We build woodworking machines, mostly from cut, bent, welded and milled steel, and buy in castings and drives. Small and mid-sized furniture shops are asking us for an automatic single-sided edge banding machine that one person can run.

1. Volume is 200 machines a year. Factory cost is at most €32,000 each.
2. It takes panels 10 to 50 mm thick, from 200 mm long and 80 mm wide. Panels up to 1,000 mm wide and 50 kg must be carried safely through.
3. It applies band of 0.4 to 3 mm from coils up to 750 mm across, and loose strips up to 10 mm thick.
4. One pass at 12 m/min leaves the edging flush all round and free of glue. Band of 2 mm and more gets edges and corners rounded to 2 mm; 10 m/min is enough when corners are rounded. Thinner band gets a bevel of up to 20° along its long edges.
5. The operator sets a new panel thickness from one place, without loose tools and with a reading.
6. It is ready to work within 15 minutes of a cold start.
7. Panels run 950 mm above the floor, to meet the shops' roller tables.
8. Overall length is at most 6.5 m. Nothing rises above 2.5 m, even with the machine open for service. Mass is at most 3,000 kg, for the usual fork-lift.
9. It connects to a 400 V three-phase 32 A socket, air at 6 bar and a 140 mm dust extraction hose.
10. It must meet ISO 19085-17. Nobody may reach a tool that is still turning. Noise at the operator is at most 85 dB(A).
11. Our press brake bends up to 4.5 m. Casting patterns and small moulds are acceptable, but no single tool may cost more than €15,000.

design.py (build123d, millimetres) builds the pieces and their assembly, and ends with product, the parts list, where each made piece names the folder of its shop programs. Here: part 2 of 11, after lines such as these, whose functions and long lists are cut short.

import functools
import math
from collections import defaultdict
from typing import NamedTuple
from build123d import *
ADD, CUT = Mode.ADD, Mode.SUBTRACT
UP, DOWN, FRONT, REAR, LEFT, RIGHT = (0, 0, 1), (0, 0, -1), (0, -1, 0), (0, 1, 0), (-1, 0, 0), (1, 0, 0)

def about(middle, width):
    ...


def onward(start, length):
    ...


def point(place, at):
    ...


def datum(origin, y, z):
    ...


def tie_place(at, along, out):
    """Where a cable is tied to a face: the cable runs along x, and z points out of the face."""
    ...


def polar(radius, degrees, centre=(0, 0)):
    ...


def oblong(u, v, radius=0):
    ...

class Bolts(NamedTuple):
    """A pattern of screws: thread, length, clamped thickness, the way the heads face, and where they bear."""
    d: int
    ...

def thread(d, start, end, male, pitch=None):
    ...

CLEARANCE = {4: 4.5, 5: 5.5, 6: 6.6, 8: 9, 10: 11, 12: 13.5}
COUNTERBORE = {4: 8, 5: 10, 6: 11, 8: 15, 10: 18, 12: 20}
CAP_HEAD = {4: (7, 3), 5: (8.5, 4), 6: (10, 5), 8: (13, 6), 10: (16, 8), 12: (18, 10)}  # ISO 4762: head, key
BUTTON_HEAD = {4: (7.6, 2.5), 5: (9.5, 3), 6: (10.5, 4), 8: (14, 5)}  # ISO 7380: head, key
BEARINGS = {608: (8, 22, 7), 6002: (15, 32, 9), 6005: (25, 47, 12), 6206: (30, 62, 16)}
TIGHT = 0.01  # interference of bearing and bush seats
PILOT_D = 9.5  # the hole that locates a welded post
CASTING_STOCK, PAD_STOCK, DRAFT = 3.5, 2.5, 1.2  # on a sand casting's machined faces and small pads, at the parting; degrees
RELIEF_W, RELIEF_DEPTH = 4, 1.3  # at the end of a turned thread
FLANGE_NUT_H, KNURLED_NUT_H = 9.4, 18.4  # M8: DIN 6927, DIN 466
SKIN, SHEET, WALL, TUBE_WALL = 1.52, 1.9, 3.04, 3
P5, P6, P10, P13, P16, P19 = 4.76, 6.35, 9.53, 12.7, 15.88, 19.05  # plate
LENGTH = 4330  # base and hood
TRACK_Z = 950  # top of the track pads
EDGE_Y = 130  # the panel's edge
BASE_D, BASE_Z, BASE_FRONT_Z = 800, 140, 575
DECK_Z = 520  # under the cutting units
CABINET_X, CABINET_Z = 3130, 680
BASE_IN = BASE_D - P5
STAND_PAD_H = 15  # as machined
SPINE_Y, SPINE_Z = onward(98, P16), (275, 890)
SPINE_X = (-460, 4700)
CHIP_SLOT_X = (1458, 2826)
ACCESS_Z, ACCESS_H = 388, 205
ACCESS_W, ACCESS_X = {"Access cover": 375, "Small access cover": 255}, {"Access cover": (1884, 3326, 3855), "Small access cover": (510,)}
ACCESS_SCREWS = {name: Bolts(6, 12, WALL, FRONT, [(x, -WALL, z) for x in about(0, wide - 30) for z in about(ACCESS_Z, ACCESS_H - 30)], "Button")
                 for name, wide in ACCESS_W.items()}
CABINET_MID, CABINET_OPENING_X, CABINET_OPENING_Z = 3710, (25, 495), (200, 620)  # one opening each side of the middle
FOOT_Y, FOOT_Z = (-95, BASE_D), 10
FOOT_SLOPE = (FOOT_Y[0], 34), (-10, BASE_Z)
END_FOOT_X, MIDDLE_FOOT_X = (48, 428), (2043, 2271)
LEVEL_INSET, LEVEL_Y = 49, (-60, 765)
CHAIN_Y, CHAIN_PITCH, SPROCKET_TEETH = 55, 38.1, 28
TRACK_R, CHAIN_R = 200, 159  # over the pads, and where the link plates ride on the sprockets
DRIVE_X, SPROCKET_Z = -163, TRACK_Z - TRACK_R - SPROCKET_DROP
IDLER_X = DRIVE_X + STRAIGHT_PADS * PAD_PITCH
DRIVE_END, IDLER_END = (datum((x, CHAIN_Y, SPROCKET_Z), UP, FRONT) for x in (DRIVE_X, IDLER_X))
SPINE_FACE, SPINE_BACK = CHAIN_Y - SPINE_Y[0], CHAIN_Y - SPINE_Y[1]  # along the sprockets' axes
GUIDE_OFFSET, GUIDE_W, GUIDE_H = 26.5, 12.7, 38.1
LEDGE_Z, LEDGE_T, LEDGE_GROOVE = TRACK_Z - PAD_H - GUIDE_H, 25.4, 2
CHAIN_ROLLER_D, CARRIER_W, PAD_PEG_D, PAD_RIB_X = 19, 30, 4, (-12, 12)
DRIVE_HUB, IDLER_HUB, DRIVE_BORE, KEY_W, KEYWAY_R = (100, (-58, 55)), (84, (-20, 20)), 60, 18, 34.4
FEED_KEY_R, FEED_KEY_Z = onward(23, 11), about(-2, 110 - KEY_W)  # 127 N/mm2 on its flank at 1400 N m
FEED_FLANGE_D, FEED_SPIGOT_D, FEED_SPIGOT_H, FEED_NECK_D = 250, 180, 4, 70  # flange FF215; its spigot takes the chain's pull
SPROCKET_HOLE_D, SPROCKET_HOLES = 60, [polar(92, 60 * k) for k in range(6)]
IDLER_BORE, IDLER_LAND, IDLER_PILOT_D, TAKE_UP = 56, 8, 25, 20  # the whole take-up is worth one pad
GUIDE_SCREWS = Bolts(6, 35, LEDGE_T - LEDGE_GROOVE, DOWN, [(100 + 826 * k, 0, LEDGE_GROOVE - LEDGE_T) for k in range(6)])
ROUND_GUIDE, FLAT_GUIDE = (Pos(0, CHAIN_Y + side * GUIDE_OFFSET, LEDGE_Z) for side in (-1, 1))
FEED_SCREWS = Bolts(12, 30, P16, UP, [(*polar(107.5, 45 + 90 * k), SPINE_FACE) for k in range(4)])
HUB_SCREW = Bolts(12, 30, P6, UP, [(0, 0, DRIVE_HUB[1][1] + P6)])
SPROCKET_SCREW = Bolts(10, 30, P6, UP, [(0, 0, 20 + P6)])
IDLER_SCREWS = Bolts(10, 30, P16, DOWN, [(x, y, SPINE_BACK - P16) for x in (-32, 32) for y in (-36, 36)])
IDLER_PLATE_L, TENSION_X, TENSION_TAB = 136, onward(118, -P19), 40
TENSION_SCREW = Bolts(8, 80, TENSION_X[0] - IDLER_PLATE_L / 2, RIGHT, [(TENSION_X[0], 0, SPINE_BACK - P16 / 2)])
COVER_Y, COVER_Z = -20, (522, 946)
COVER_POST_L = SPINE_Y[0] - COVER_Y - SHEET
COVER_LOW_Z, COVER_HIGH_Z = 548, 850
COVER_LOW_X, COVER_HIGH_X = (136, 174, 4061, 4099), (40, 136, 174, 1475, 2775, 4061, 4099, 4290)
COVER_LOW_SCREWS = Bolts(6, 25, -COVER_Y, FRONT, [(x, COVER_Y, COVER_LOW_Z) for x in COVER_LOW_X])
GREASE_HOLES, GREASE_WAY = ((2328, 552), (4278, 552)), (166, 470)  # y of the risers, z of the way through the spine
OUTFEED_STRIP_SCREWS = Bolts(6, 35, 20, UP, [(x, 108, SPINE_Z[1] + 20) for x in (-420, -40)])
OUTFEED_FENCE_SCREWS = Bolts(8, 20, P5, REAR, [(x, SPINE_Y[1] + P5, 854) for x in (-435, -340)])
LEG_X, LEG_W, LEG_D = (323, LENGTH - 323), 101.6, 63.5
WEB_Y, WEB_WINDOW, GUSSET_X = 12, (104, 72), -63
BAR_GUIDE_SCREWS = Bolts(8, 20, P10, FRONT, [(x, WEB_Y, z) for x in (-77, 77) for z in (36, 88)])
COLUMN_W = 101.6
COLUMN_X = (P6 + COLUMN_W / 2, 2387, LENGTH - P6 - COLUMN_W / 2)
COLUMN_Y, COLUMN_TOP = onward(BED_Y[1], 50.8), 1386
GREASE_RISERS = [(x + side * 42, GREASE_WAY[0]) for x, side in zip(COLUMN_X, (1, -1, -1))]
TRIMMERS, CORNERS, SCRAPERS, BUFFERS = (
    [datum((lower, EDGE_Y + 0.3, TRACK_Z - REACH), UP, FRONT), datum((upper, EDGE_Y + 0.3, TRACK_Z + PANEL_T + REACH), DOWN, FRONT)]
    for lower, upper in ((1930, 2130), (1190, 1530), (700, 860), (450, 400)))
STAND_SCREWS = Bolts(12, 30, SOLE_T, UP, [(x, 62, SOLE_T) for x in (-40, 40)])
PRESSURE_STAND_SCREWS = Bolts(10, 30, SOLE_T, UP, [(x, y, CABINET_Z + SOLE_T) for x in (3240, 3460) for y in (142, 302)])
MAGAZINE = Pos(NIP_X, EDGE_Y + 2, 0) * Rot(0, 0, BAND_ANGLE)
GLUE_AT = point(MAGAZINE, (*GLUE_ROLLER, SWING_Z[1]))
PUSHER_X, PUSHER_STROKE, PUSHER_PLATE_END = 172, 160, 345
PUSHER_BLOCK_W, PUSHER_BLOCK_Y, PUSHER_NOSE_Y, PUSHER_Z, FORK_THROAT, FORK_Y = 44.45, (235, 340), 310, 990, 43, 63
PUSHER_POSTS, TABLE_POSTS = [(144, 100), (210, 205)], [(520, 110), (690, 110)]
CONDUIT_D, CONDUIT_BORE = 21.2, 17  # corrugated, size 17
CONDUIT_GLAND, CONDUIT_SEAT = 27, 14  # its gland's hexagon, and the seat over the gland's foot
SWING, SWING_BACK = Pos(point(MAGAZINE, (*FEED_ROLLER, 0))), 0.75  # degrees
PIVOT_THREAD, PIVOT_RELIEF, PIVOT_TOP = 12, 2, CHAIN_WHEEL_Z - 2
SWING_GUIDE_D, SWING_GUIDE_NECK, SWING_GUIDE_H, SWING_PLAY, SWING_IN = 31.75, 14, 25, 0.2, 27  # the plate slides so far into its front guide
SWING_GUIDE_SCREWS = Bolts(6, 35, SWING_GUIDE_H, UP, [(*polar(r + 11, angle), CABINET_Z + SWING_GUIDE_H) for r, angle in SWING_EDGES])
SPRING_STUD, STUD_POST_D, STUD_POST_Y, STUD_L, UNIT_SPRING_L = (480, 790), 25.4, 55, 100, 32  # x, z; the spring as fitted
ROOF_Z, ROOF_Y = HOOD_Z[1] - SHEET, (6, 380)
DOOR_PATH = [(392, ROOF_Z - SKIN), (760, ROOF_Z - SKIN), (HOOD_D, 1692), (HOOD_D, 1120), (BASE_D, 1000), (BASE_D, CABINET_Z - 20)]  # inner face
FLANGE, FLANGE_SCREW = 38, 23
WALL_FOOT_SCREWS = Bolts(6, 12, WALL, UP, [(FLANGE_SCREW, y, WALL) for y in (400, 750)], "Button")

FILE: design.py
# The duct has the outlet's area and its floor lies above the outlet's lip. An inlet over the glue pot draws the fumes and sweeps
# its whole length, at 20 m/s or more wherever there are chips; a brush goes in there too
DUCT_Y, DUCT_FLOOR, DUCT_INLET = (72, 202), 1653, ((4080, 4200), (102, 172), 10)
STUB_X = {"trailing saw": 2944, "leading saw": 2800, "upper trimmer": 2270, "lower trimmer": 1790, "upper corner": 1670, "lower corner": 1050}
STUB_Z, STUB_L = 1713, 45
SPIGOT, SPIGOT_D, SPIGOT_L = (137, 1686), 140, 55
DUCT_CAP_SCREWS = Bolts(6, 12, SHEET + WALL, LEFT, [(-SHEET, y, z) for y in (35, 241) for z in (1528, 1750)], "Button")
DUCT_END_SCREWS = Bolts(5, 10, WALL, RIGHT, [(LENGTH, y, z) for y in (58, 98) for z in (1552, 1574, 1596)], "Button")
HOSE_D, HOSE_BEND, HOSE_TOP, HOSE_RIB = 156, 125, 2120, 15
END_BOX_X, END_BOX_Y, END_BOX_Z, END_BOX_LID = -205, (280, 575), (1106, 1565), 65
BAND_WINDOW = (233, 560), (897, 1040)  # y, z
WINDOW_COVER_SCREWS = Bolts(6, 12, WALL + SKIN, RIGHT, [(LENGTH + SKIN, y, z) for y in (341, 455) for z in (1055, 1188)], "Button")
WINDOW_COVER = (329, 467), (1043, 1200)  # y, z
DOUBLER_SCREWS = Bolts(8, 20, P10, REAR, [(COLUMN_X[2] - 10, COLUMN_Y[1] + P10, z) for z in (1065, 1350)])
HINGE_R, HINGE_L, HINGE_FLAG = 8, 60, 4
DOOR_HINGE, DOOR_SWING, DOOR_GAP = (386, ROOF_Z + HINGE_R), 80, 2
DOOR_BAY = {"cutting door": (WALL, CABINET_X), "gluing door": (CABINET_X + WALL, LENGTH - WALL)}
DOOR_HINGE_X = {"cutting door": (68, 1566, 3065), "gluing door": (3198, 4262)}  # the end ones lie over the ribs
WINDOW_X, WINDOW_W, WINDOW_Z = {"cutting door": (800, 2330), "gluing door": (3730,)}, 800, (1200, 1520)
HANDLE_Z = 850
HANDLE_SCREWS = Bolts(6, 12, SKIN, FRONT, [(x, 0, 0) for x in (-90, 90)], "Button")
RIB_INSET, RIB_T, RIB_DEPTH = 15, P10, 55  # from the wall beside a door to its rib
DOOR_LIP, DOOR_BOX_D, DOOR_BOX_Z = 45, 50, (695, 830)  # a door's folded top edge, and the box that ties its ribs together against twist
BOSS_D = 63.5  # spreads a strut's thrust on the wall
ROOF_PEGS = [(60, 37), (60, 192)]
STRUT_FOOT, STRUT_HEAD, STRUT_EYE_W, STRUT_TUBE_L = (486, 1576), (803, 1250), 24, 345
STRUT_PIN_D, STRUT_THREAD = 12, (10, 16)
STRUT_L = math.dist(STRUT_FOOT, STRUT_HEAD)
STRUT_OPEN = point(Pos(0, *DOOR_HINGE) * Rot(DOOR_SWING, 0, 0) * Pos(0, *DOOR_HINGE).inverse(), (0, *STRUT_HEAD))[1:]
STRUT_STROKE = math.dist(STRUT_FOOT, STRUT_OPEN) - STRUT_L

# Console: x across its face from the left, y into it, z up from its underside
CONSOLE = Pos(4572, 170, 1265) * Rot(0, 0, 18)
CONSOLE_W, CONSOLE_D, CONSOLE_H, CONSOLE_LIP = 490, 80, 512, 26
CONSOLE_ARM_Y, CONSOLE_ARM_Z, CONSOLE_ARM_END = about(390, 76.2), onward(1228, 76.2), 4772
SWIVEL, SWIVEL_RANGE, SWIVEL_D, SWIVEL_L = (4695, 390), (-10, 70), 44, 138
CLAMP_R, CLAMP_GROOVE, SWIVEL_PILOT_D = 57, 4, 32
SWIVEL_SCREW = Bolts(10, 30, P6, DOWN, [(*SWIVEL, CONSOLE_ARM_Z[1] - SWIVEL_L - 0.3 - P6)])
CONSOLE_BACK_SCREWS = Bolts(4, 10, SHEET, REAR, [(x, CONSOLE_D + SHEET, z) for x in (30, CONSOLE_W - 30) for z in (150, CONSOLE_H - 16)], "Button")
FASCIA, FASCIA_W, FASCIA_H = Pos(30, 0, 90), 430, 350
DISPLAY = (46, 213), (188, 312)
STOP_AT, DIMMER_AT, KEY_LOCK_AT = (322, 308), (298, 29), (414, 334)
STOP_COLLAR_D, DIMMER_D, KEY_LOCK_D = 54, 21, 16
OVERLAY_T, OVERLAY_INSET, DISPLAY_BORDER = 0.46, 6, 3
KEY, KEY_PITCH, PILL_D = 16, 19.5, 6
KEY_FIELDS = [(253, 207, 8, 4), (330, 155, 3, 2), (41, 150, 10, 1), (330, 97, 4, 2), (330, 49, 4, 2)]  # first key, columns, rows
TALL_KEY_ROWS = [(41, 107, 12), (41, 58, 12), (388.5, 165, 1)]
KEYS = [(x + i * KEY_PITCH, z + j * KEY_PITCH) for x, z, columns, rows in KEY_FIELDS for i in range(columns) for j in range(rows)]
TALL_KEYS = [(x + i * KEY_PITCH, z) for x, z, columns in TALL_KEY_ROWS for i in range(columns)]
MAT_T, BOARD_T = 2, 2
BOARD_OUTLINE = [(14, 24), (284, 24), (284, 40), (312, 40), (312, 24), (416, 24), (416, 278), (231, 278), (231, 168), (14, 168)]
BOARD_STUDS = [(22, 32), (22, 160), (148, 82.5), (293, 82.5), (293, 160), (238, 268), (408, 32), (408, 138), (408, 268)]
BOARD_SOCKETS = {"dimmer": (293, 62), "cabinet": (293, 98), "display": (293, 146), "stop": (293, 178), "key switch": (272, 160), "programmer": (271, 144.5)}
DISPLAY_STUDS = [(x, z) for x in (36, 223) for z in (200, 300)]

# Air and electrics; each device lies on its z = 0
AIR_UNIT, AIR_UNIT_SCREWS = datum((LENGTH, 130, 400), UP, RIGHT), Bolts(6, 12, 4, UP, [(x, 40, 4) for x in (-50, 50)], "Button")
ISOLATOR, ISOLATOR_SCREWS = datum((LENGTH, 748, 370), UP, RIGHT), Bolts(4, 10, 4, UP, [(-24, 24, 4), (24, -24, 4)], "Button")
*INLET_HOLES, MAINS_HOLE = [(y, 224) for y in (452, 540, 628, 716)]
AIR_SIGNAL_HOLE = (262, 300)  # for the dump valve's cable
AIR_INLET, AIR_SOCKET = (datum(at, UP, FRONT) for at in ((-70, -48, 34), (70, -83, 34)))  # on the air unit: the hose coupling
AIR_OUTLETS = [datum((95, y, z), REAR, RIGHT) for y, z in ((-12, 20), (12, 33), (-12, 46))]
ISOLATOR_L = 70  # behind its face
GROMMET_D, LARGE_GROMMET_D, TRAY_ENTRY_D = 20, 60, 75
MOTOR_CABLE_D, FEED_CABLE_D, MAINS_CABLE_D, CONTROL_CABLE_D, STOP_CABLE_D, ENCODER_CABLE_D, AIR_MAIN_D = 7.5, 11, 17, 7, 8, 6, 8
GROMMET_BORE = AIR_MAIN_D  # the cables that pass a grommet have this size too
# The ways through the cable entries: x, y and bore
TRAY_WAYS = {"motors": (-17, 0, 29), "control": (19, 0, 23.5)}
FEED_WAYS = {"feed motor": (12, -6, FEED_CABLE_D), "encoder": (-12, -6, ENCODER_CABLE_D), "outfeed stop": (0, 12, STOP_CABLE_D)}
GLAND_ROWS = ({"roller motor": MOTOR_CABLE_D, "radiator": 6.5, "glue motor": MOTOR_CABLE_D, "upright bank": 6, "prefeed": 6.2, "panel sensor": 4.7, "upright air": AIR_MAIN_D},
              {"spare": 5, "pressure 2": 5, "pressure 1": 5, "gluing door": CONTROL_CABLE_D, "wall air": AIR_MAIN_D, "buttons": GROMMET_BORE, "console": GROMMET_BORE})
GLAND_WAYS = {name: (15 * (k - 3), y, d) for y, row in zip((-9, 9), GLAND_ROWS) for k, (name, d) in enumerate(row.items())}
VALVE_SEATS = [datum((CABINET_X + WALL, 450, 1050), UP, RIGHT), Pos(4068, 446, CABINET_Z),
               *[Pos(x, 575, DECK_Z) for x in (2480, 1020)]]
VALVES_UPRIGHT, VALVE_X, VALVE_PORT_Y, VALVE_PORT_Z = datum((0, -62, 66), UP, REAR), (-27, 0, 27), (-22, -44), 74
VALVE_BANKS = [seat * VALVES_UPRIGHT if k == 1 else seat for k, seat in enumerate(VALVE_SEATS)]
VALVE_SUPPLY, VALVE_PLUG = (57, 8, 17), (28, 78)  # where the air main and a coil's cable end
VALVE_PILOT = (-70, 58)  # y, z of a saw regulator's pilot outlet
BANK_SOCKET, BANK_INPUTS = datum((55, 58, 101), UP, RIGHT), [Pos(x, 58, 117) for x in VALVE_X]  # the mouths of a valve terminal's M12 and M8 sockets
VALVE_SCREWS = Bolts(6, 12, 6, UP, [(x, -20, 6) for x in (-58, 58)], "Button")
REGULATOR, REGULATOR_SCREWS = datum((CABINET_X + WALL, 586, 1025), UP, RIGHT), Bolts(4, 10, 4, UP, [(x, -17, 4) for x in (-31, 31)], "Button")
PINCH_REGULATOR = datum((PUSHER_X - PUSHER_BLOCK_W / 2, PUSHER_BLOCK_Y[1] + 3, 1020), UP, LEFT)
PINCH_REGULATOR_SCREWS = Bolts(4, 10, 4, UP, [(x, 0, 4) for x in (24, 40)], "Button")
# A coded tongue on each door works its switch's cam; only then can the bolt pass through it, and it stays there until the tools stand still
DOOR_BOLT, DOOR_BOLT_D, DOOR_BOLT_Z, DOOR_BOLT_STROKE = (715, 760), 8, (6, 30), 12
DOOR_RADIUS = Vector(0, *DOOR_HINGE) - Vector(0, *DOOR_BOLT)  # the tongue leaves square to it
DOOR_SWITCHES = [datum((CABINET_X + WALL, *DOOR_BOLT), DOOR_RADIUS, RIGHT), datum((CABINET_X, *DOOR_BOLT), -DOOR_RADIUS, LEFT)]  # gluing door, cutting door
DOOR_SWITCH_X, DOOR_TONGUE_X, DOOR_TONGUE_W, DOOR_TONGUE_T = (-112, 18), (-14, 78), 20, 3
DOOR_SWITCH_SCREWS = Bolts(5, 10, 7, UP, [(-100, 10, 7), (-40, -10, 7)], "Button")
DOOR_SWITCH_GLAND = datum((DOOR_SWITCH_X[0], 0, 22), UP, LEFT)
GLAND_PLATE, GLAND_PLATE_SCREWS = Pos(3765, 562, CABINET_Z), Bolts(5, 10, 4, UP, [(x, 0, 4) for x in (-66, 66)], "Button")
POT_SOCKET, POT_SOCKET_SCREWS = Pos(3999, 548, CABINET_Z), Bolts(5, 10, 4, UP, [(x, 0, 4) for x in (-46, 46)], "Button")
POT_SOCKET_CUT = (60, 35)  # the panel cut-out of size 10 B
CONDUIT_GLANDS = Pos(0, 0, 34), datum((0, 21.5, 35), UP, REAR)  # on the heaters' box and on the socket
JUNCTION_BOX, JUNCTION_BOX_SCREWS = Pos(3922, 350, CABINET_Z), Bolts(4, 10, 4, UP, [(-38, -26, 4), (38, 26, 4)], "Button")
JUNCTION_GLANDS = [datum((side[0] * 57.5, 0, 22), UP, side) for side in (LEFT, RIGHT)]
OILER, OILER_SCREWS = datum((1650, SPINE_Y[1], 720), UP, REAR), Bolts(6, 12, 4, UP, [(x, 0, 4) for x in (-48, 48)], "Button")
OIL_HOLE, OILER_GLAND = (OILER.position.X, 620), (datum((-20, -40, 60), UP, FRONT), 14)
RADIATOR_X, RADIATOR_Y, RADIATOR_Z = 3802, (EDGE_Y + 8, EDGE_Y + 28), TRACK_Z + 30
RADIATOR_SCREW = Bolts(5, 10, WALL, REAR, [(RADIATOR_X, RADIATOR_Y[1] + WALL, RADIATOR_Z)], "Button")
RADIATOR_BRACKET_SCREWS = Bolts(5, 10, WALL, UP, [(x, 106, SPINE_Z[1] + WALL) for x in about(RADIATOR_X, 20)], "Button")
PANEL_SENSOR = datum((4200, EDGE_Y + 1, TRACK_Z + 6), UP, REAR)
TRAY_X, TRAY_Y, TRAY_W, TRAY_H = (110, 3090), 700, 86, 50
TRAY_SCREWS = Bolts(6, 12, SKIN, UP, [(x, TRAY_Y + 25, DECK_Z + SKIN) for x in (750, 2590)], "Button")
TRAY_HOLE, FEED_HOLE = (TRAY_Y, 600), (690, 575)  # y, z: through the cabinet's wall and the hood's outfeed wall
FRONT_WAY = (50, 390)  # y, z: through the ribs in front of the spine
BEAM_CABLE_HOLE, ARM_CABLE_X, ARM_CABLE_Z = (4150, 1200), 4485, sum(CONSOLE_ARM_Z) / 2
NECK_AT = point(CONSOLE.inverse(), (*SWIVEL, CONSOLE_ARM_Z[1] + P13 + 76.2 / 2))  # the cable goes into the console through its neck
EARTH_D, RIB_EARTH = 6, (430, DOOR_PATH[0][1] - RIB_DEPTH / 2)  # y, z
BASE_EARTH, WALL_EARTH = (CABINET_MID, 300), {"cutting door": (410, 1650), "gluing door": (410, 1620)}  # x, z and y, z
MAINS_PLUG = datum((1500, 900, 36), UP, LEFT)

# Cabinet. On a plate or door z points out of the cabinet; the control door is the drives door turned over
CABINET_MID_Z, PLATE_DEPTH = sum(CABINET_OPENING_Z) / 2, 120
PLATE_LIFT = 25  # above the door's middle, so that a hand gets at the terminals over the sill
DRIVES_PLATE, CONTROL_PLATE = (datum((CABINET_MID + side * sum(CABINET_OPENING_X) / 2, SPINE_Y[1] + PLATE_DEPTH, CABINET_MID_Z + PLATE_LIFT), UP, REAR) for side in (-1, 1))
PLATE_HALF, PLATE_SCREWS = 225, Bolts(6, 12, WALL, UP, [(x, y - PLATE_LIFT, WALL - PLATE_DEPTH) for x in (-203, 203) for y in (-115, 180)], "Button")
DIN_W, DIN_H, DIN_L = 35, 7.5, 380  # top-hat rail IEC 60715
TOP_ROW, MIDDLE_ROW, TERMINAL_ROW = 148, -16, -155
TRUNKING_ROWS, TRUNKING_W, TRUNKING_H, TRUNKING_PITCH, TRUNKING_SLOTS, RISER_X = (66, -98), 30, 80, 15, 25, 206  # two runs, and the riser that joins them
TRUNKING_SCREWS = Bolts(5, 10, 1, UP, [(-165, y, 1) for y in TRUNKING_ROWS] + [(RISER_X, MIDDLE_ROW, 1)], "Button")
POWER_LEVEL, CONTROL_LEVEL, DRIVES_LANES = 62, 24, (-96, -74)  # power and control wires lie apart: so high in the trunking, and along these lines of the drives plate
TERMINAL_DECKS, TERMINAL_RISE = [(18.75, 31.5), (6, 42)], 76  # y, z of a terminal's mouths; how far its wires stand off the plate
DIN_SCREWS = Bolts(5, 10, 1, UP, [(x, 0, 1) for x in (-170, 170)], "Button")
CONVERTERS = {"Spindle converter": (Pos(120, 68), 140, 260, 170), "Feed converter": (Pos(-30, 87), 108, 186, 145), "Brake resistor": (Pos(-150, 72), 60, 215, 30)}
BREAKER_W, CONTACTOR_W = 54, 47
BREAKER_X, CONTACTOR_X = [-154 + BREAKER_W * k for k in range(4)], [-165 + CONTACTOR_W * k for k in range(4)]
SUPPLY_X, SAFETY_RELAY_X, CONTROLLER_X, HEATER_RELAY_X, TERMINALS_W = 80, 155, 100, -165, 372
MOTOR_BREAKER_W, MOTOR_BREAKERS, MOTOR_BREAKERS_X, MOTOR_TERMINALS_X = 45, 6, -3, 157
CABINET_DOORS = {name: datum((CABINET_MID, BASE_D, CABINET_MID_Z), up, REAR) for name, up in (("drives door", UP), ("control door", DOWN))}
CABINET_DOOR_X, CABINET_DOOR_H, CABINET_DOOR_Z = (10, 541), 450, onward(HINGE_FLAG, WALL)
CABINET_HINGE_X, CABINET_SWING = CABINET_DOOR_X[1] + 10, 178
LOCK, VENT = Pos(48, 0, CABINET_DOOR_Z[1]), Pos(300, -100, CABINET_DOOR_Z[1])
LOCK_GRIP = CABINET_DOOR_Z[1] + P5 + 0.1
LOCK_SCREW = Bolts(6, 12, 3, DOWN, [(0, 0, -LOCK_GRIP - 3)], "Button")
VENT_SCREWS = Bolts(4, 10, 6, UP, [(-65, -65, 6), (65, 65, 6)], "Button")
DOOR_EARTH = datum((460, 0, CABINET_DOOR_Z[0]), REAR, DOWN)  # beside the hinges

# Cable ties, 4.8 wide. In sheet each passes through a pair of slots, in a stand through a hole behind the rib's edge
TIE_SLOT, TIE_PITCH, TIE_HOLE_D, TIE_HOLE_IN = (8, 4), 14, 7, 12
CABLE_SHELF_X, CABLE_SHELF_Y, CABLE_SHELF_Z = (3200, 4280), (400, 765), 165  # on the cabinet's floor
RELIEF_Y, RELIEF_PITCH = 430, 24  # the row of ties that takes each cable's pull off its terminals
RELIEF_X = {**{name: 4108 - RELIEF_PITCH * k for k, name in enumerate(("pot", "radiator", "glue motor", "roller motor"))}, "buffers": 4004, "thermocouples": 3965, "control": 3925,
            **{name: 3888 - RELIEF_PITCH * k for k, name in enumerate(("console", "buttons", "panel sensor", "prefeed", "upright bank", "gluing door", "pressure 1", "pressure 2", "spare"))}}
SHELF_TIES = {
    **{name: tie_place((x, RELIEF_Y, CABLE_SHELF_Z), REAR, UP) for name, x in RELIEF_X.items()},
    **{name: tie_place((*at, CABLE_SHELF_Z), REAR, UP) for name, at in {
        "spindles 1": (3520, 460), "spindles 2": (3395, 460), "feed motor": (3300, 460), "mains 1": (4225, 620), "mains 2": (4225, 460), "fan": (3320, 735)}.items()},
    **{f"{name} {k}": tie_place((x, y, CABLE_SHELF_Z), REAR, UP) for name, x in (("drives door", 3260), ("control door", 4170)) for k, y in enumerate((RELIEF_Y, 580, 730), 1)},
    **{f"{lane} {k}": tie_place((x, y, CABLE_SHELF_Z), RIGHT, UP) for lane, y, stations in (("motors", 590, (3800, 3600, 3420, 3300)), ("control", 660, (4050, 3800, 3600, 3400)))
       for k, x in enumerate(stations, 1)},
    **{f"air {k}": tie_place((4110, y, CABLE_SHELF_Z), RIGHT, UP) for k, y in ((1, 520), (2, 600))}}
PLATE_TIES = [tie_place((-PLATE_HALF, y, -40), REAR, LEFT) for y in (-160, 0, 160)]  # up the control plate's side
DRIVES_TIES = [[tie_place((x, lane, 0), RIGHT, UP) for x in stations] for lane, stations in zip(DRIVES_LANES, ((-205, -125, -55, 5), (-183, -105, -35)))]
TRAY_STATIONS, TRAY_TIE_Z = range(2950, 100, -200), DECK_Z + 30
TRAY_TIES = {  # motor cables lie along the front wall, control cables and air along the rear wall, cylinder tubes outside
    **{(lane, x): tie_place((x, TRAY_Y + side * (TRAY_W / 2 - SKIN), TRAY_TIE_Z), RIGHT, (0, -side, 0)) for lane, side in (("motors", -1), ("control", 1)) for x in TRAY_STATIONS},
    **{("tubes", x): tie_place((x, TRAY_Y - TRAY_W / 2, TRAY_TIE_Z), RIGHT, FRONT) for x in (2250, 2050, 1650, 1450, 1250)}}
CHANNEL_W, CHANNEL_FLANGE, CHANNEL_L = 60, 35, 525
CHANNELS = {"cutting mast": Pos(1805, 630, DECK_Z), "gluing mast": Pos(4245, 600, CABINET_Z),  # between the units
            "saw bridge": datum((2760, 650, DECK_Z + CHANNEL_FLANGE), UP, FRONT)}
CHANNEL_TIES = [[tie_place((*at, z), UP, out) for z in (140, 260, 380, 500)] for at, out in (((0, 0), REAR), ((CHANNEL_W / 2, -21), RIGHT))]  # on its back and on one flange
OUTFEED_TIES = [tie_place((0, y, z), along, LEFT) for y, z, along in ((230, 1045, UP), (400, 600, REAR), (550, 590, REAR))]
PARTITION_TIES = [tie_place((WALL, 480, z), UP, RIGHT) for z in (790, 880)]
STATION_POST_D = 31.75


# ---------------------------------------------------------------- Features that many pieces share

S235, DC01, C45, FREE_CUTTING = "mild steel S235", "steel DC01", "steel C45", "free-cutting steel 11SMnPb30"
S355, ALU, CAST_ALU, IRON, BRONZE = "structural steel S355", "aluminium 6061-T6", "aluminium A356", "cast iron", "bronze CuSn12"
GREY, DARK, BROWN, CREAM, BLACK = "#b2b7ba paint", "#3a3d3f paint", "#3b3631 paint", "#c2c0b2 paint", "black plastic"
BRIGHT, ZINC, BLACKENED, ANODISED = "steel", "zinc steel", "blackened steel", "aluminium"
RED, YELLOW = "#c0281e plastic", "#e8c21a plastic"
ON_BASE = (Align.CENTER, Align.CENTER, Align.MIN)
HANGING = (Align.CENTER, Align.CENTER, Align.MAX)
pieces = {}


def listed(entry):
    def note(make):
        folder = make.__name__.removeprefix("make_")
        pieces[folder.replace("_", " ").capitalize()] = entry if "bought" in entry else {"folder": folder, **entry}
        return functools.cache(make)
    return note


def made(material, finish, **more):
    return listed({"material": material, "finish": finish, **more})


def bought(name, finish=None, grams=None, material="steel", **more):
    return listed({"bought": name, **({"finish": finish, "grams": grams, "material": material} if finish else {}), **more})


def block(x, y, z, mode=ADD):
    """A box between two values of each coordinate."""
    with Locations((min(x), min(y), min(z))):
        Box(*(abs(b - a) for a, b in (x, y, z)), align=Align.MIN, mode=mode)


def outline(corners):
    """A sketch through corners (u, v) or (u, v, radius)."""
    with BuildSketch() as sketch:
        Polygon(*[c[:2] for c in corners], align=None)
        for u, v, *radius in corners:
            if radius and radius[0]:
                fillet(sketch.vertices().sort_by_distance((u, v, 0))[0], radius[0])
    return sketch.sketch


def slot(a, b, width):
    with BuildSketch() as sketch:
        SlotCenterPoint(((a[0] + b[0]) / 2, (a[1] + b[1]) / 2), b, width)
    return sketch.sketch


def arc_slot(centre, radius, start, sweep, width):
    with BuildSketch() as sketch:
        with BuildLine(mode=Mode.PRIVATE):
            middle = CenterArc(centre, radius, min(start, start + sweep), abs(sweep))
        SlotArc(middle.edge(), width)
    return sketch.sketch


def hexagon(across_flats):
    return [polar(across_flats / math.sqrt(3), 60 * k) for k in range(6)]


def section_plane(axis, at):
    """A section is drawn in (y, z) across X, (x, z) across Y and (x, y) across Z."""
    return {"X": Plane.YZ.offset(at), "Y": Plane.XZ.offset(-at), "Z": Plane.XY.offset(at)}[axis]


def prism(axis, section, span, mode=ADD):
    """A section extruded along an axis."""
    sketch = section_plane(axis, min(span)) * (outline(section) if isinstance(section, list) else section)
    extrude(sketch, max(span) - min(span), dir={"X": RIGHT, "Y": REAR, "Z": UP}[axis], mode=mode)


def drafted(axis, section, parting, *ends, mode=ADD):
    """A section at a casting's parting, drawn out to each end with the pattern's draft."""
    plane = section_plane(axis, parting)
    for end in ends:
        half = extrude(outline(section), abs(end - parting), dir=UP, taper=DRAFT, mode=Mode.PRIVATE)
        add(plane * (half if (end - parting) * sum(plane.z_dir) > 0 else half.mirror(Plane.XY)), mode=mode)


def inside_corners(part, where=lambda at: True):
    """The sharp hollow edges of a casting, picked by where their middles lie."""
    normals = defaultdict(list)
    for face in part.faces():
        for edge in face.edges():
            normals[edge].append(face.normal_at(edge @ 0.5))
    sharp = {edge: pair[0] - pair[-1] for edge, pair in normals.items() if pair[0].dot(pair[-1]) < 0.9 and where(edge @ 0.5)}
    return [edge for edge, across in sharp.items() if part.is_inside(edge @ 0.5 + across * 0.1)]


def rod(axis, d, span, *centres, mode=ADD):
    """Cylinders along an axis, at centres as for prism."""
    with BuildSketch() as sketch:
        with Locations(*(centres or [(0, 0)])):
            Circle(d / 2)
    prism(axis, sketch.sketch, span, mode)


def bore(axis, d, span, *centres):
    rod(axis, d, span, *centres, mode=CUT)


def turned(profile, mode=ADD):
    """A profile of (radius, z) or (radius, z, fillet) revolved about z."""
    revolve(Plane.XZ * outline(profile), Axis.Z, mode=mode)


def thread_relief(d, wide=RELIEF_W):
    """The corners of a groove at the end of a male thread, under a shoulder at z = 0."""
    return [(d / 2, -wide), (d / 2 - RELIEF_DEPTH, -wide), (d / 2 - RELIEF_DEPTH, 0)]


def stud_end(d, length, relief=RELIEF_W):
    """The corners of a threaded end under a shoulder at z = 0, from the axis outward."""
    return [(0, -length), (d / 2 - 1, -length), (d / 2, 1 - length), *thread_relief(d, relief)]


def hollow_section(axis, u, v, wall, span):
    prism(axis, oblong(u, v, 1.5 * wall), span)
    prism(axis, oblong((u[0] + wall, u[1] - wall), (v[0] + wall, v[1] - wall), wall / 2), span, CUT)


def folded(axis, path, t, span, radius=None):
    """Sheet of thickness t on the left of a path, bent at each corner; a corner's third value is its own inside radius."""
    flat = [Vector(p[:2]) for p in path]
    runs = [(b - a).normalized() for a, b in zip(flat, flat[1:])]
    near, far = [], []
    for corner, p, a, b in zip(path, flat, [runs[0], *runs], [*runs, runs[-1]]):
        q = p + Vector(-a.Y - b.Y, a.X + b.X) * (t / (1 + a.dot(b)))
        r, turn = corner[2] if len(corner) > 2 else radius or t, a.cross(b).Z
        near.append((p.X, p.Y, r + t * (turn > 0) if turn else 0))
        far.append((q.X, q.Y, r + t * (turn < 0) if turn else 0))
    prism(axis, near + far[::-1], span)


def clear(bolts, sink=0):
    """Clearance holes for a pattern, counterbored so deep."""
    with Locations(*bolts.places()):
        Cylinder(CLEARANCE[bolts.d] / 2, bolts.grip, align=HANGING, mode=CUT)
        if sink:
            Cylinder(COUNTERBORE[bolts.d] / 2, sink, align=ON_BASE, mode=CUT)


def tap(*patterns, through=0):
    """Tapped holes for patterns: blind, or through a wall of that thickness."""
    for bolts in patterns:
        with Locations(*bolts.places(bolts.grip)):
            Cylinder(bolts.d / 2, through or bolts.length + bolts.d / 2 - bolts.grip, align=HANGING, mode=CUT)


def tie_slots(t, *ties):
    with Locations(*ties), GridLocations(0, TIE_PITCH, 1, 2):
        Box(*TIE_SLOT, t, align=HANGING, mode=CUT)


def sprocket_teeth(pitch, roller_d, count, tip_r):
    """The corners of a roller chain's teeth: a seat for each roller, and straight flanks that open by 60 degrees."""
    seat_r, step = 0.505 * roller_d + 0.1, 360 / count
    root_r = pitch / 2 / math.sin(math.pi / count) - 2 * seat_r
    half = 30 - math.degrees(math.asin(root_r / tip_r / 2))
    return [c for k in range(count) for c in (polar(tip_r, k * step - half), (*polar(root_r, k * step), seat_r), polar(tip_r, k * step + half))]


# ---------------------------------------------------------------- Standard parts


@functools.cache
def make_screw(head, d, length):
    across, key = (CAP_HEAD if head == "Cap" else BUTTON_HEAD)[d]
    high = d if head == "Cap" else 0.55 * d
    crown = [(across / 2, 0.9 * d), (0.45 * across, d)] if head == "Cap" else [(across / 2, 0.4 * high, 0.3 * high), (0.25 * across, high)]
    with BuildPart() as screw:
        turned([(0, -length), (d / 2 - 0.6, -length), (d / 2, 0.6 - length), (d / 2, 0), (across / 2, 0), *crown, (0, high)])
        prism("Z", hexagon(key), (0.45 * high, high), CUT)
    return screw.part


@bought("ISO4026 M5x8")
def make_set_screw():
    with BuildPart() as screw:
        turned([(0, -8), (1.9, -8), (2.5, -7.4), (2.5, 0), (0, 0)])
        prism("Z", hexagon(2.5), (-3, 0), CUT)
    return screw.part


def shoulder_screw(d, length, end, head):
    """ISO 7379; end is its thread's size and length, head its diameter, height and key."""
    (size, reach), (across, high, key), r = end, head, d / 2 - 0.02
    with BuildPart() as screw:
        turned([(0, -reach), (size / 2, -reach), (size / 2, 0), (r, 0), (r, length), (across / 2, length), (across / 2, length + high), (0, length + high)])
        prism("Z", hexagon(key), onward(length + high, -0.6 * high), CUT)
    return screw.part


def hexagon_screw(bolts, across_flats, high):
    with BuildPart() as screw:
        rod("Z", bolts.d, (-bolts.length, 0))
        prism("Z", hexagon(across_flats), (0, high))
    return screw.part


def nut(d, across_flats, high):
    with BuildPart() as body:
        prism("Z", hexagon(across_flats), (0, high))
        bore("Z", d, (0, high))
    return body.part


def ring(inside, outside, high):
    with BuildPart() as body:
        rod("Z", outside, (0, high))
        bore("Z", inside, (0, high))
    return body.part

def round_bar(d, length, lead_in=1):
    with BuildPart() as bar:
        rod("Z", d, (0, length))
        chamfer(bar.edges().filter_by(GeomType.CIRCLE), lead_in)
    return bar.part


def fitting_tip(at, across=20):
    return at * Pos(0, 0, 0.9 * across)


def fitting(at, across=20):
    """A cable gland or a push-in fitting on a bought unit."""
    with BuildPart(mode=Mode.PRIVATE) as gland:
        prism("Z", hexagon(across), (0, 0.45 * across))
        turned([(0, 0), (0.45 * across, 0), (0.45 * across, 0.9 * across, 0.15 * across), (0, 0.9 * across)])
    add(at * gland.part)


def round_socket(mouth, d, high):
    """The threaded socket of an M8, M12 or M17 connector, on its hexagon."""
    with BuildPart(mode=Mode.PRIVATE) as socket:
        rod("Z", d, (-high, 0))
        prism("Z", hexagon(d + 2), onward(-high, 3))
    add(mouth * socket.part)


def conduit_gland(at):
    fitting(at, CONDUIT_GLAND)
    for d, floor in ((CONDUIT_BORE, -4), (CONDUIT_D, CONDUIT_SEAT)):
        with Locations(at * Pos(0, 0, floor)):
            Cylinder(d / 2, CONDUIT_GLAND - floor, align=ON_BASE, mode=CUT)


def fan_grille(at, d, pitch=9):
    with Locations(*[at * spot for spot in GridLocations(pitch, pitch, 12, 12) if spot.position.length < d / 2]):
        Box(pitch - 2.5, pitch - 2.5, 6, mode=CUT)


def bearing_ring(number, outer):
    d, outside, width = BEARINGS[number]
    track = d + 0.32 * (outside - d)
    return ring(track + 0.6, outside, width) if outer else ring(d, track, width)


@bought("ISO4032 M16")
def make_lock_nut():
    return nut(16, 24, 14.8)


@bought("ISO4035 M8")
def make_jam_nut():
    return nut(8, 13, 4)


@bought("all-metal prevailing-torque flange nut DIN 6927 M8", ZINC, 7, threads=[thread(8, (0, 0, 0), (0, 0, FLANGE_NUT_H), False)])
def make_flange_nut():
    with BuildPart() as body:
        add(nut(8, 13, 7.5))
        turned([(4, 0), (8.95, 0), (8.95, 1.2), (6, 2.6), (6, 7.5), (5.2, FLANGE_NUT_H), (4, FLANGE_NUT_H)])
    return body.part


@bought("DIN466 M8")
def make_knurled_nut():
    with BuildPart() as body:
        turned([(4, 0), (8, 0), (8, 10.4), (16, 10.4, 1), (16, KNURLED_NUT_H, 1), (4, KNURLED_NUT_H)])
    return body.part


@bought("ISO4032 M4")
def make_panel_nut():
    return nut(4, 7, 3.2)


@bought("BEARING 6206")
def make_idler_bearing_inner():
    return bearing_ring(6206, False)


@bought("BEARING 6206")
def make_idler_bearing_outer():
    return bearing_ring(6206, True)


@bought("BEARING 6005")
def make_hub_bearing_inner():
    return bearing_ring(6005, False)


@bought("BEARING 6005")
def make_hub_bearing_outer():
    return bearing_ring(6005, True)


@bought("BEARING 6002")
def make_roller_bearing_inner():
    return bearing_ring(6002, False)


@bought("BEARING 6002")
def make_roller_bearing_outer():
    return bearing_ring(6002, True)


@bought("BEARING 608")
def make_tracer_bearing_inner():
    return bearing_ring(608, False)


@bought("BEARING 608")
def make_tracer_bearing_outer():
    return bearing_ring(608, True)


# ---------------------------------------------------------------- Base


def foot(x):
    """A channel across the base, its flanges cut back to gussets at the front."""
    with BuildPart() as channel:
        folded("Y", [(x[0], BASE_Z), (x[0], FOOT_Z), (x[1], FOOT_Z), (x[1], BASE_Z)], P10, FOOT_Y, 12)
        prism("X", [*FOOT_SLOPE, (FOOT_Y[0], BASE_Z)], x, CUT)
        bore("Z", 16, onward(FOOT_Z, P10), *[(x[0] + LEVEL_INSET, y) for y in LEVEL_Y])
        bore("Z", 22, onward(FOOT_Z, P10), (x[0] + 160, -66))  # floor anchor
    return channel.part


@made(S235, GREY)
def make_outfeed_foot():
    return foot(END_FOOT_X)


@made(S235, GREY)
def make_middle_foot():
    return foot(MIDDLE_FOOT_X)


@made(S235, GREY)
def make_infeed_foot():
    return mirror(foot(END_FOOT_X), Plane.YZ.offset(LENGTH / 2))


@made(S235, GREY)
def make_foot_web():
    left, right, floor = END_FOOT_X[0] + P10 - LEG_X[0], END_FOOT_X[1] - P10 - LEG_X[0], FOOT_Z + P10
    with BuildPart() as web:
        prism("Y", [(left, floor, 13), (right, floor, 13), (right, BASE_Z), (left, BASE_Z)], about(0, P10))
        prism("Y", oblong(about(0, WEB_WINDOW[0]), (0, WEB_WINDOW[1]), 6), about(0, P10), CUT)
        clear(BAR_GUIDE_SCREWS.at(Pos(0, -WEB_Y - P10 / 2, 0)))
    return web.part


@made(S235, GREY)
def make_foot_gusset():
    floor = FOOT_Z + P10
    with BuildPart() as gusset:
        prism("X", [(FOOT_Y[0], floor), *FOOT_SLOPE, (WEB_Y, BASE_Z), (WEB_Y, floor)], about(0, P10))
    return gusset.part


@made(S235, GREY)
def make_base_shell():
    with BuildPart() as shell:
        folded("X", [(0, BASE_FRONT_Z), (0, BASE_Z), (BASE_D, BASE_Z), (BASE_D, CABINET_Z)], P5, (0, LENGTH), 6)
        for x in CHIP_SLOT_X:
            prism("Y", slot((x, 370), (x, 497), 22), (0, P5), CUT)
        for side in (-1, 1):
            prism("Y", oblong([CABINET_MID + side * x for x in CABINET_OPENING_X], CABINET_OPENING_Z, 5), (BASE_IN, BASE_D), CUT)
        for name, wide in ACCESS_W.items():
            for x in ACCESS_X[name]:
                prism("Y", oblong(about(x, wide - 60), about(ACCESS_Z, ACCESS_H - 30), 10), (0, P5), CUT)
                tap(ACCESS_SCREWS[name].at(Pos(x, 0, 0)))
        tap(COVER_LOW_SCREWS)
        bore("Y", 6, (0, P5), *GREASE_HOLES)
    return shell.part


def cross_wall(top):
    """A plate across the shell, slotted for the spine; behind the spine it rises to top."""
    floor, low = BASE_Z + P5, DECK_Z - P10
    prism("X", [(P5, floor, 8), (BASE_IN, floor, 8), (BASE_IN, top), (SPINE_Y[1], top), (SPINE_Y[1], SPINE_Z[0]),
                (SPINE_Y[0], SPINE_Z[0]), (SPINE_Y[0], low), (P5, low)], (0, P6))


@made(S235, GREY)
def make_base_outfeed_wall():
    with BuildPart() as wall:
        cross_wall(DECK_Z)
    return wall.part


@made(S235, GREY)
def make_base_rib():
    with BuildPart() as rib:
        cross_wall(DECK_Z - P10)
        prism("X", oblong((220, 680), (230, 420), 50), (0, P6), CUT)
        bore("X", LARGE_GROMMET_D, (0, P6), FRONT_WAY)
    return rib.part


@made(S235, GREY)
def make_cabinet_wall():
    with BuildPart() as wall:
        cross_wall(CABINET_Z - P10)
        bore("X", LARGE_GROMMET_D, (0, P6), FRONT_WAY)
        bore("X", TRAY_ENTRY_D, (0, P6), TRAY_HOLE)
    return wall.part


@made(S235, GREY, threads=[thread(25, (P6, *MAINS_HOLE), (0, *MAINS_HOLE), False, 1.5)])
def make_base_infeed_wall():
    own = Pos(P6 - LENGTH, 0, 0)
    with BuildPart() as wall:
        cross_wall(CABINET_Z)
        tap(AIR_UNIT_SCREWS.at(own * AIR_UNIT), ISOLATOR_SCREWS.at(own * ISOLATOR))
        bore("X", GROMMET_D, (0, P6), *INLET_HOLES, AIR_SIGNAL_HOLE)
        bore("X", 25, (0, P6), MAINS_HOLE)
        bore("X", 45, (0, P6), tuple(ISOLATOR.position)[1:])
    return wall.part


@made(S235, GREY)
def make_spine():
    (x0, x1), (z0, z1) = SPINE_X, SPINE_Z
    with BuildPart() as spine:
        prism("Y", [(x0, z1), (x0, 670), (-200, 405), (0, z0), (LENGTH, z0), (LENGTH, 530), (x1, 530), (x1, z1)], SPINE_Y)
        block((CABINET_X + P6, LENGTH - P6), SPINE_Y, (BASE_Z + P5, z0))  # closes the cabinet's front
        prism("Y", [(-428, 735, 8), (-428, 680, 8), (-380, 630, 8), (-380, 735, 8)], SPINE_Y, CUT)  # sling hole
        prism("Y", oblong((GLUE_AT[0] - 55 - SWING_IN, GLUE_AT[0] + 60), (695, 795), 10), SPINE_Y, CUT)  # room for the glue gearbox
        prism("Y", oblong(about(CORNERS[0].position.X, 160), about(z1, 130), 20), SPINE_Y, CUT)  # the lower corner head parks here
        prism("Y", oblong(onward(TRIMMERS[0].position.X + 45, -190), about(z1, 50), 8), SPINE_Y, CUT)  # the lower trimmer floats here
        block(about(IDLER_X + sum(TENSION_X) / 2, P19 + 0.2), SPINE_Y, about(SPROCKET_Z, TENSION_TAB + 0.2), CUT)  # tension block
        prism("Y", slot((IDLER_X - TAKE_UP, SPROCKET_Z), (IDLER_X + TAKE_UP, SPROCKET_Z), 40), SPINE_Y, CUT)
        bore("Y", DRIVE_HUB[0] + 10, SPINE_Y, (DRIVE_X, SPROCKET_Z))
        bore("Y", FEED_SPIGOT_D, onward(SPINE_Y[1], -FEED_SPIGOT_H - 0.5), (DRIVE_X, SPROCKET_Z))
        bore("Y", PILOT_D, SPINE_Y, *[(x, COVER_HIGH_Z) for x in COVER_HIGH_X], OIL_HOLE, *[(x, GREASE_WAY[1]) for x, _ in GREASE_RISERS])
        bore("Y", EARTH_D, SPINE_Y, BASE_EARTH)
        clear(FEED_SCREWS.at(DRIVE_END))
        tap(IDLER_SCREWS.at(IDLER_END), OUTFEED_FENCE_SCREWS, PLATE_SCREWS.at(DRIVES_PLATE, CONTROL_PLATE), through=P16)
        tap(OUTFEED_STRIP_SCREWS, RADIATOR_BRACKET_SCREWS, OILER_SCREWS.at(OILER))
    return spine.part


@made(S235, GREY)
def make_deck():
    z = (DECK_Z - P10, DECK_Z)
    with BuildPart() as deck:
        block((P6, CABINET_X), (SPINE_Y[1], BASE_IN), z)
        for x in COLUMN_X[:2]:
            block(about(x, COLUMN_W), COLUMN_Y, z, CUT)
        bore("Z", PILOT_D, z, *GREASE_RISERS[:2])
        tap(WALL_FOOT_SCREWS.at(Pos(0, 0, DECK_Z)), TRAY_SCREWS, VALVE_SCREWS.at(*VALVE_SEATS[2:]), through=P10)
    return deck.part


@made(S235, GREY)
def make_lifting_lug():  # for a 2 t shackle
    with BuildPart() as lug:
        prism("Y", [(-55, 0), (55, 0), (22, 70, 18), (-22, 70, 18)], about(0, P16))
        bore("Y", 26, about(0, P16), (0, 38))
    return lug.part


@made(S235, GREY)
def make_stand_pad():
    with BuildPart() as pad:
        prism("Z", oblong(about(0, 130), (-20, 127), 8), (-STAND_PAD_H, 0))
        tap(STAND_SCREWS, through=STAND_PAD_H)
    return pad.part


@made(S235, GREY, threads=[thread(PIVOT_THREAD, *[point(SWING, (0, 0, z)) for z in onward(CABINET_Z, -P10)], False)])
def make_cabinet_top():
    z = (CABINET_Z - P10, CABINET_Z)
    with BuildPart() as top:
        block((CABINET_X, LENGTH - P6), (SPINE_Y[1], BASE_IN), z)
        block((COLUMN_X[2] - COLUMN_W / 2, LENGTH), COLUMN_Y, z, CUT)
        prism("Z", oblong(about(GLAND_PLATE.position.X, 112), about(GLAND_PLATE.position.Y, 36), 5), z, CUT)
        bore("Z", PILOT_D, z, *[point(MAGAZINE, (*at, 0))[:2] for at in (*PUSHER_POSTS, *TABLE_POSTS, (SPRING_STUD[0], STUD_POST_Y))], GREASE_RISERS[2])
        prism("Z", oblong(*map(about, POT_SOCKET.position, POT_SOCKET_CUT), 5), z, CUT)
        bore("Z", PIVOT_THREAD, z, tuple(SWING.position)[:2])
        tap(SWING_GUIDE_SCREWS.at(SWING), JUNCTION_BOX_SCREWS.at(JUNCTION_BOX), through=P10)
        tap(POT_SOCKET_SCREWS.at(POT_SOCKET), PRESSURE_STAND_SCREWS, GLAND_PLATE_SCREWS.at(GLAND_PLATE), VALVE_SCREWS.at(VALVE_SEATS[1]),
            WALL_FOOT_SCREWS.at(Pos(CABINET_X, 0, CABINET_Z), Pos(LENGTH - 2 * FLANGE_SCREW, 0, CABINET_Z)), through=P10)
    return top.part


@made(S235, GREY)
def make_return_rail():  # the slack run of the track sags onto it
    with BuildPart() as rail:
        hollow_section("X", about(CHAIN_Y, 38.1), onward(DECK_Z - P10, 25.4), 2, (0, LENGTH))
    return rail.part


@made(S235, GREY)
def make_guide_ledge():
    x = (30, LENGTH - 30)
    with BuildPart() as ledge:
        block(x, onward(SPINE_Y[0], -82.55), onward(LEDGE_Z + LEDGE_GROOVE, -LEDGE_T))
        for at in (ROUND_GUIDE, FLAT_GUIDE):
            block(x, about(at.position.Y, GUIDE_W + 0.1), onward(LEDGE_Z, LEDGE_GROOVE), CUT)
        clear(GUIDE_SCREWS.at(ROUND_GUIDE, FLAT_GUIDE))
    return ledge.part


def post(d, length, thread_d=0, depth=0, pilot=6):
    """A round post on a pilot, tapped in its top."""
    with BuildPart() as bar:
        rod("Z", d, (0, length))
        rod("Z", PILOT_D - 0.1, (-pilot, 0))
        rims = bar.edges().filter_by(GeomType.CIRCLE).sort_by(Axis.Z)
        chamfer([rims[0], rims[-1]], 0.5)
        if thread_d:
            bore("Z", thread_d, (length - depth, length))
    return bar.part


@made(S235, GREY)
def make_cover_post():
    return post(25.4, COVER_POST_L, 6, 14, pilot=15)


@made(FREE_CUTTING, ZINC)
def make_cover_spacer():
    return ring(CLEARANCE[6], 19.05, -COVER_Y - SHEET)


def access_cover(name):
    with BuildPart() as cover:
        prism("Y", oblong(about(0, ACCESS_W[name]), about(ACCESS_Z, ACCESS_H), 3), (-WALL, 0))
        clear(ACCESS_SCREWS[name])
    return cover.part


@made(DC01, GREY)
def make_access_cover():
    return access_cover("Access cover")


@made(DC01, GREY)
def make_small_access_cover():
    return access_cover("Small access cover")


@bought("levelling foot M16 x 65, sole 60", BLACKENED, 280, threads=[thread(16, (0, 0, 8), (0, 0, 58), True)])
def make_levelling_foot():
    with BuildPart() as leveller:
        turned([(0, 0), (30, 0), (30, 4), (12, 8), (8, 8), (8, 58), (0, 58)])
        prism("Z", hexagon(12), (58, 72))
    return leveller.part


@bought("grease nipple DIN 71412 M6 with a socket for tube 4", ZINC, 6, threads=[thread(6, (0, 0, 0), (0, 0, -6), True)])
def make_grease_nipple():
    with BuildPart() as nipple:
        turned([(0, -6), (3, -6), (3, 4), (2.2, 6), (3.25, 8, 1), (2, 11), (0, 11)])
        prism("Z", hexagon(9), (0, 4))
        bore("Z", 1.5, (-6, 11))
    return nipple.part


# ---------------------------------------------------------------- Track

FEED_MOTOR = "parallel-shaft gear motor 400 V 2.2 kW, 108:1, flange FF215, shaft 60, with encoder"
FEED_GLANDS = {name: (datum((-174, 105, SPINE_BACK - z), UP, LEFT), across) for name, z, across in (("feed motor", 251, 24), ("encoder", 295, 17))}


@bought(FEED_MOTOR, DARK, 58000, IRON, threads=FEED_SCREWS.threads())
def make_feed_motor():
    motor, gear_face = (-42, 130), SPINE_BACK - 68
    with BuildPart() as case:
        rod("Z", FEED_SPIGOT_D - 0.05, onward(SPINE_BACK, FEED_SPIGOT_H))
        rod("Z", FEED_FLANGE_D, onward(SPINE_BACK, -20))
        rod("Z", 160, (SPINE_BACK, gear_face))
        prism("Z", slot((0, 0), motor, 200), onward(gear_face, -110))
        rod("Z", 200, (gear_face - 110, gear_face - 124), motor)
        prism("Z", [polar(88 if k % 4 < 2 else 76, 3.75 * k, motor) for k in range(96)], (gear_face - 124, gear_face - 310))  # cooling fins
        rod("Z", 194, (gear_face - 310, gear_face - 405), motor)
        fillet(case.edges().sort_by(Axis.Z)[0], 18)
        prism("Z", oblong(onward(motor[0] - 70, -62), about(motor[1], 110), 8), (gear_face - 150, gear_face - 260))  # terminal box
        for gland in FEED_GLANDS.values():
            fitting(*gland)
        bore("Z", FEED_SPIGOT_D - 20, (SPINE_BACK - 3, SPINE_FACE))
        bore("Z", FEED_NECK_D + 0.2, (SPINE_BACK - 120, SPINE_FACE))
        tap(FEED_SCREWS)
    return case.part


@bought(FEED_MOTOR, BRIGHT, 6000, threads=HUB_SCREW.threads())
def make_feed_shaft():
    (back, front), root, neck, seat = DRIVE_HUB[1], SPINE_BACK - 119.9, FEED_NECK_D / 2, DRIVE_BORE / 2 - 0.01
    with BuildPart() as shaft:
        turned([(0, root), (neck, root), (neck, back), (seat, back), (seat, front - 2), (seat - 1, front - 1), (0, front - 1)])
        add(make_feed_key(), mode=CUT)
        tap(HUB_SCREW)
    return shaft.part


@bought("parallel key DIN 6885 A 18 x 11 x 110", BRIGHT, 165)
def make_feed_key():
    with BuildPart() as key:
        prism("X", slot(*[(0, z) for z in FEED_KEY_Z], KEY_W), FEED_KEY_R)
    return key.part


def sprocket_side(hub_d, hub_end):
    """Half the section of a sprocket, from the hub outward: web, shoulder for the link plates, and bevelled tooth."""
    return [(hub_d / 2 - 1, hub_end), (hub_d / 2, hub_end - 1), (hub_d / 2, 11), (hub_d / 2 + 4, 7), (135, 7), (140, 11.8),
            (CHAIN_R, 11.8), (CHAIN_R, 7.8), (CHAIN_R + 0.8, 7), (CHAIN_R + 11, 7), (CHAIN_R + 20, 5)]


def track_teeth():
    return sprocket_teeth(CHAIN_PITCH, CHAIN_ROLLER_D, SPROCKET_TEETH, CHAIN_R + 19.8)


def sprocket_wheel(hub_d, hub):
    turned([(0, hub[1]), *sprocket_side(hub_d, hub[1]), *[(r, -z) for r, z in sprocket_side(hub_d, -hub[0])[::-1]], (0, hub[0])])
    prism("Z", track_teeth(), hub, Mode.INTERSECT)
    bore("Z", SPROCKET_HOLE_D, hub, *SPROCKET_HOLES)


@made(C45, BLACKENED)
def make_drive_sprocket():
    with BuildPart() as wheel:
        sprocket_wheel(*DRIVE_HUB)
        bore("Z", DRIVE_BORE, DRIVE_HUB[1])
        block((0, KEYWAY_R), about(0, KEY_W), DRIVE_HUB[1], CUT)  # keyway DIN 6885
    return wheel.part


def idler_bore():
    """The section of the idler's bore: a seat for a bearing 6206 on each side of a land."""
    seat, end = (BEARINGS[6206][1] - TIGHT) / 2, IDLER_HUB[1][1]
    half = [(seat + 0.5, end), (seat, end - 1), (seat, IDLER_LAND / 2), (IDLER_BORE / 2, IDLER_LAND / 2)]
    return half + [(r, -z) for r, z in half[::-1]]


@made(C45, BLACKENED)
def make_idler_sprocket():
    with BuildPart() as wheel:
        sprocket_wheel(*IDLER_HUB)
        turned([*idler_bore(), *[(0, z) for z in IDLER_HUB[1]]], CUT)
    return wheel.part


@made(S355, BLACKENED)
def make_idler_axle():
    seat, pilot, root, (back, front) = 15 + TIGHT / 2, IDLER_PILOT_D / 2 - 0.05, SPINE_BACK - 12, IDLER_HUB[1]
    with BuildPart() as axle:
        turned([(0, root), (pilot - 1, root), (pilot, root + 1), (pilot, SPINE_BACK), (19.05, SPINE_BACK), (19.05, back), (seat, back),
                (seat, front - 2), (seat - 0.6, front - 0.5), (0, front - 0.5)])  # bearing 6206
        tap(SPROCKET_SCREW)
    return axle.part


@made(S235, BLACKENED)
def make_idler_plate():  # slides on the spine to tension the chain
    z = (SPINE_BACK - P16, SPINE_BACK)
    with BuildPart() as plate:
        prism("Z", oblong(about(0, IDLER_PLATE_L), about(0, 116), 6), z)
        bore("Z", IDLER_PILOT_D, z)
        for x, y, _ in IDLER_SCREWS.seats:
            prism("Z", slot((x - TAKE_UP, y), (x + TAKE_UP, y), CLEARANCE[10] + 0.5), z, CUT)
        prism("Z", oblong((17, 48), about(0, 20), 4), z, CUT)  # room for the screw's tip
        tap(TENSION_SCREW)
    return plate.part


@bought("ISO4017 M8x80")
def make_tension_screw():  # threaded to its head
    return hexagon_screw(TENSION_SCREW, 13, 5.3)


@made(FREE_CUTTING, BRIGHT)
def make_idler_spacer():  # between the inner rings
    return ring(30.2, 38.1, IDLER_LAND)
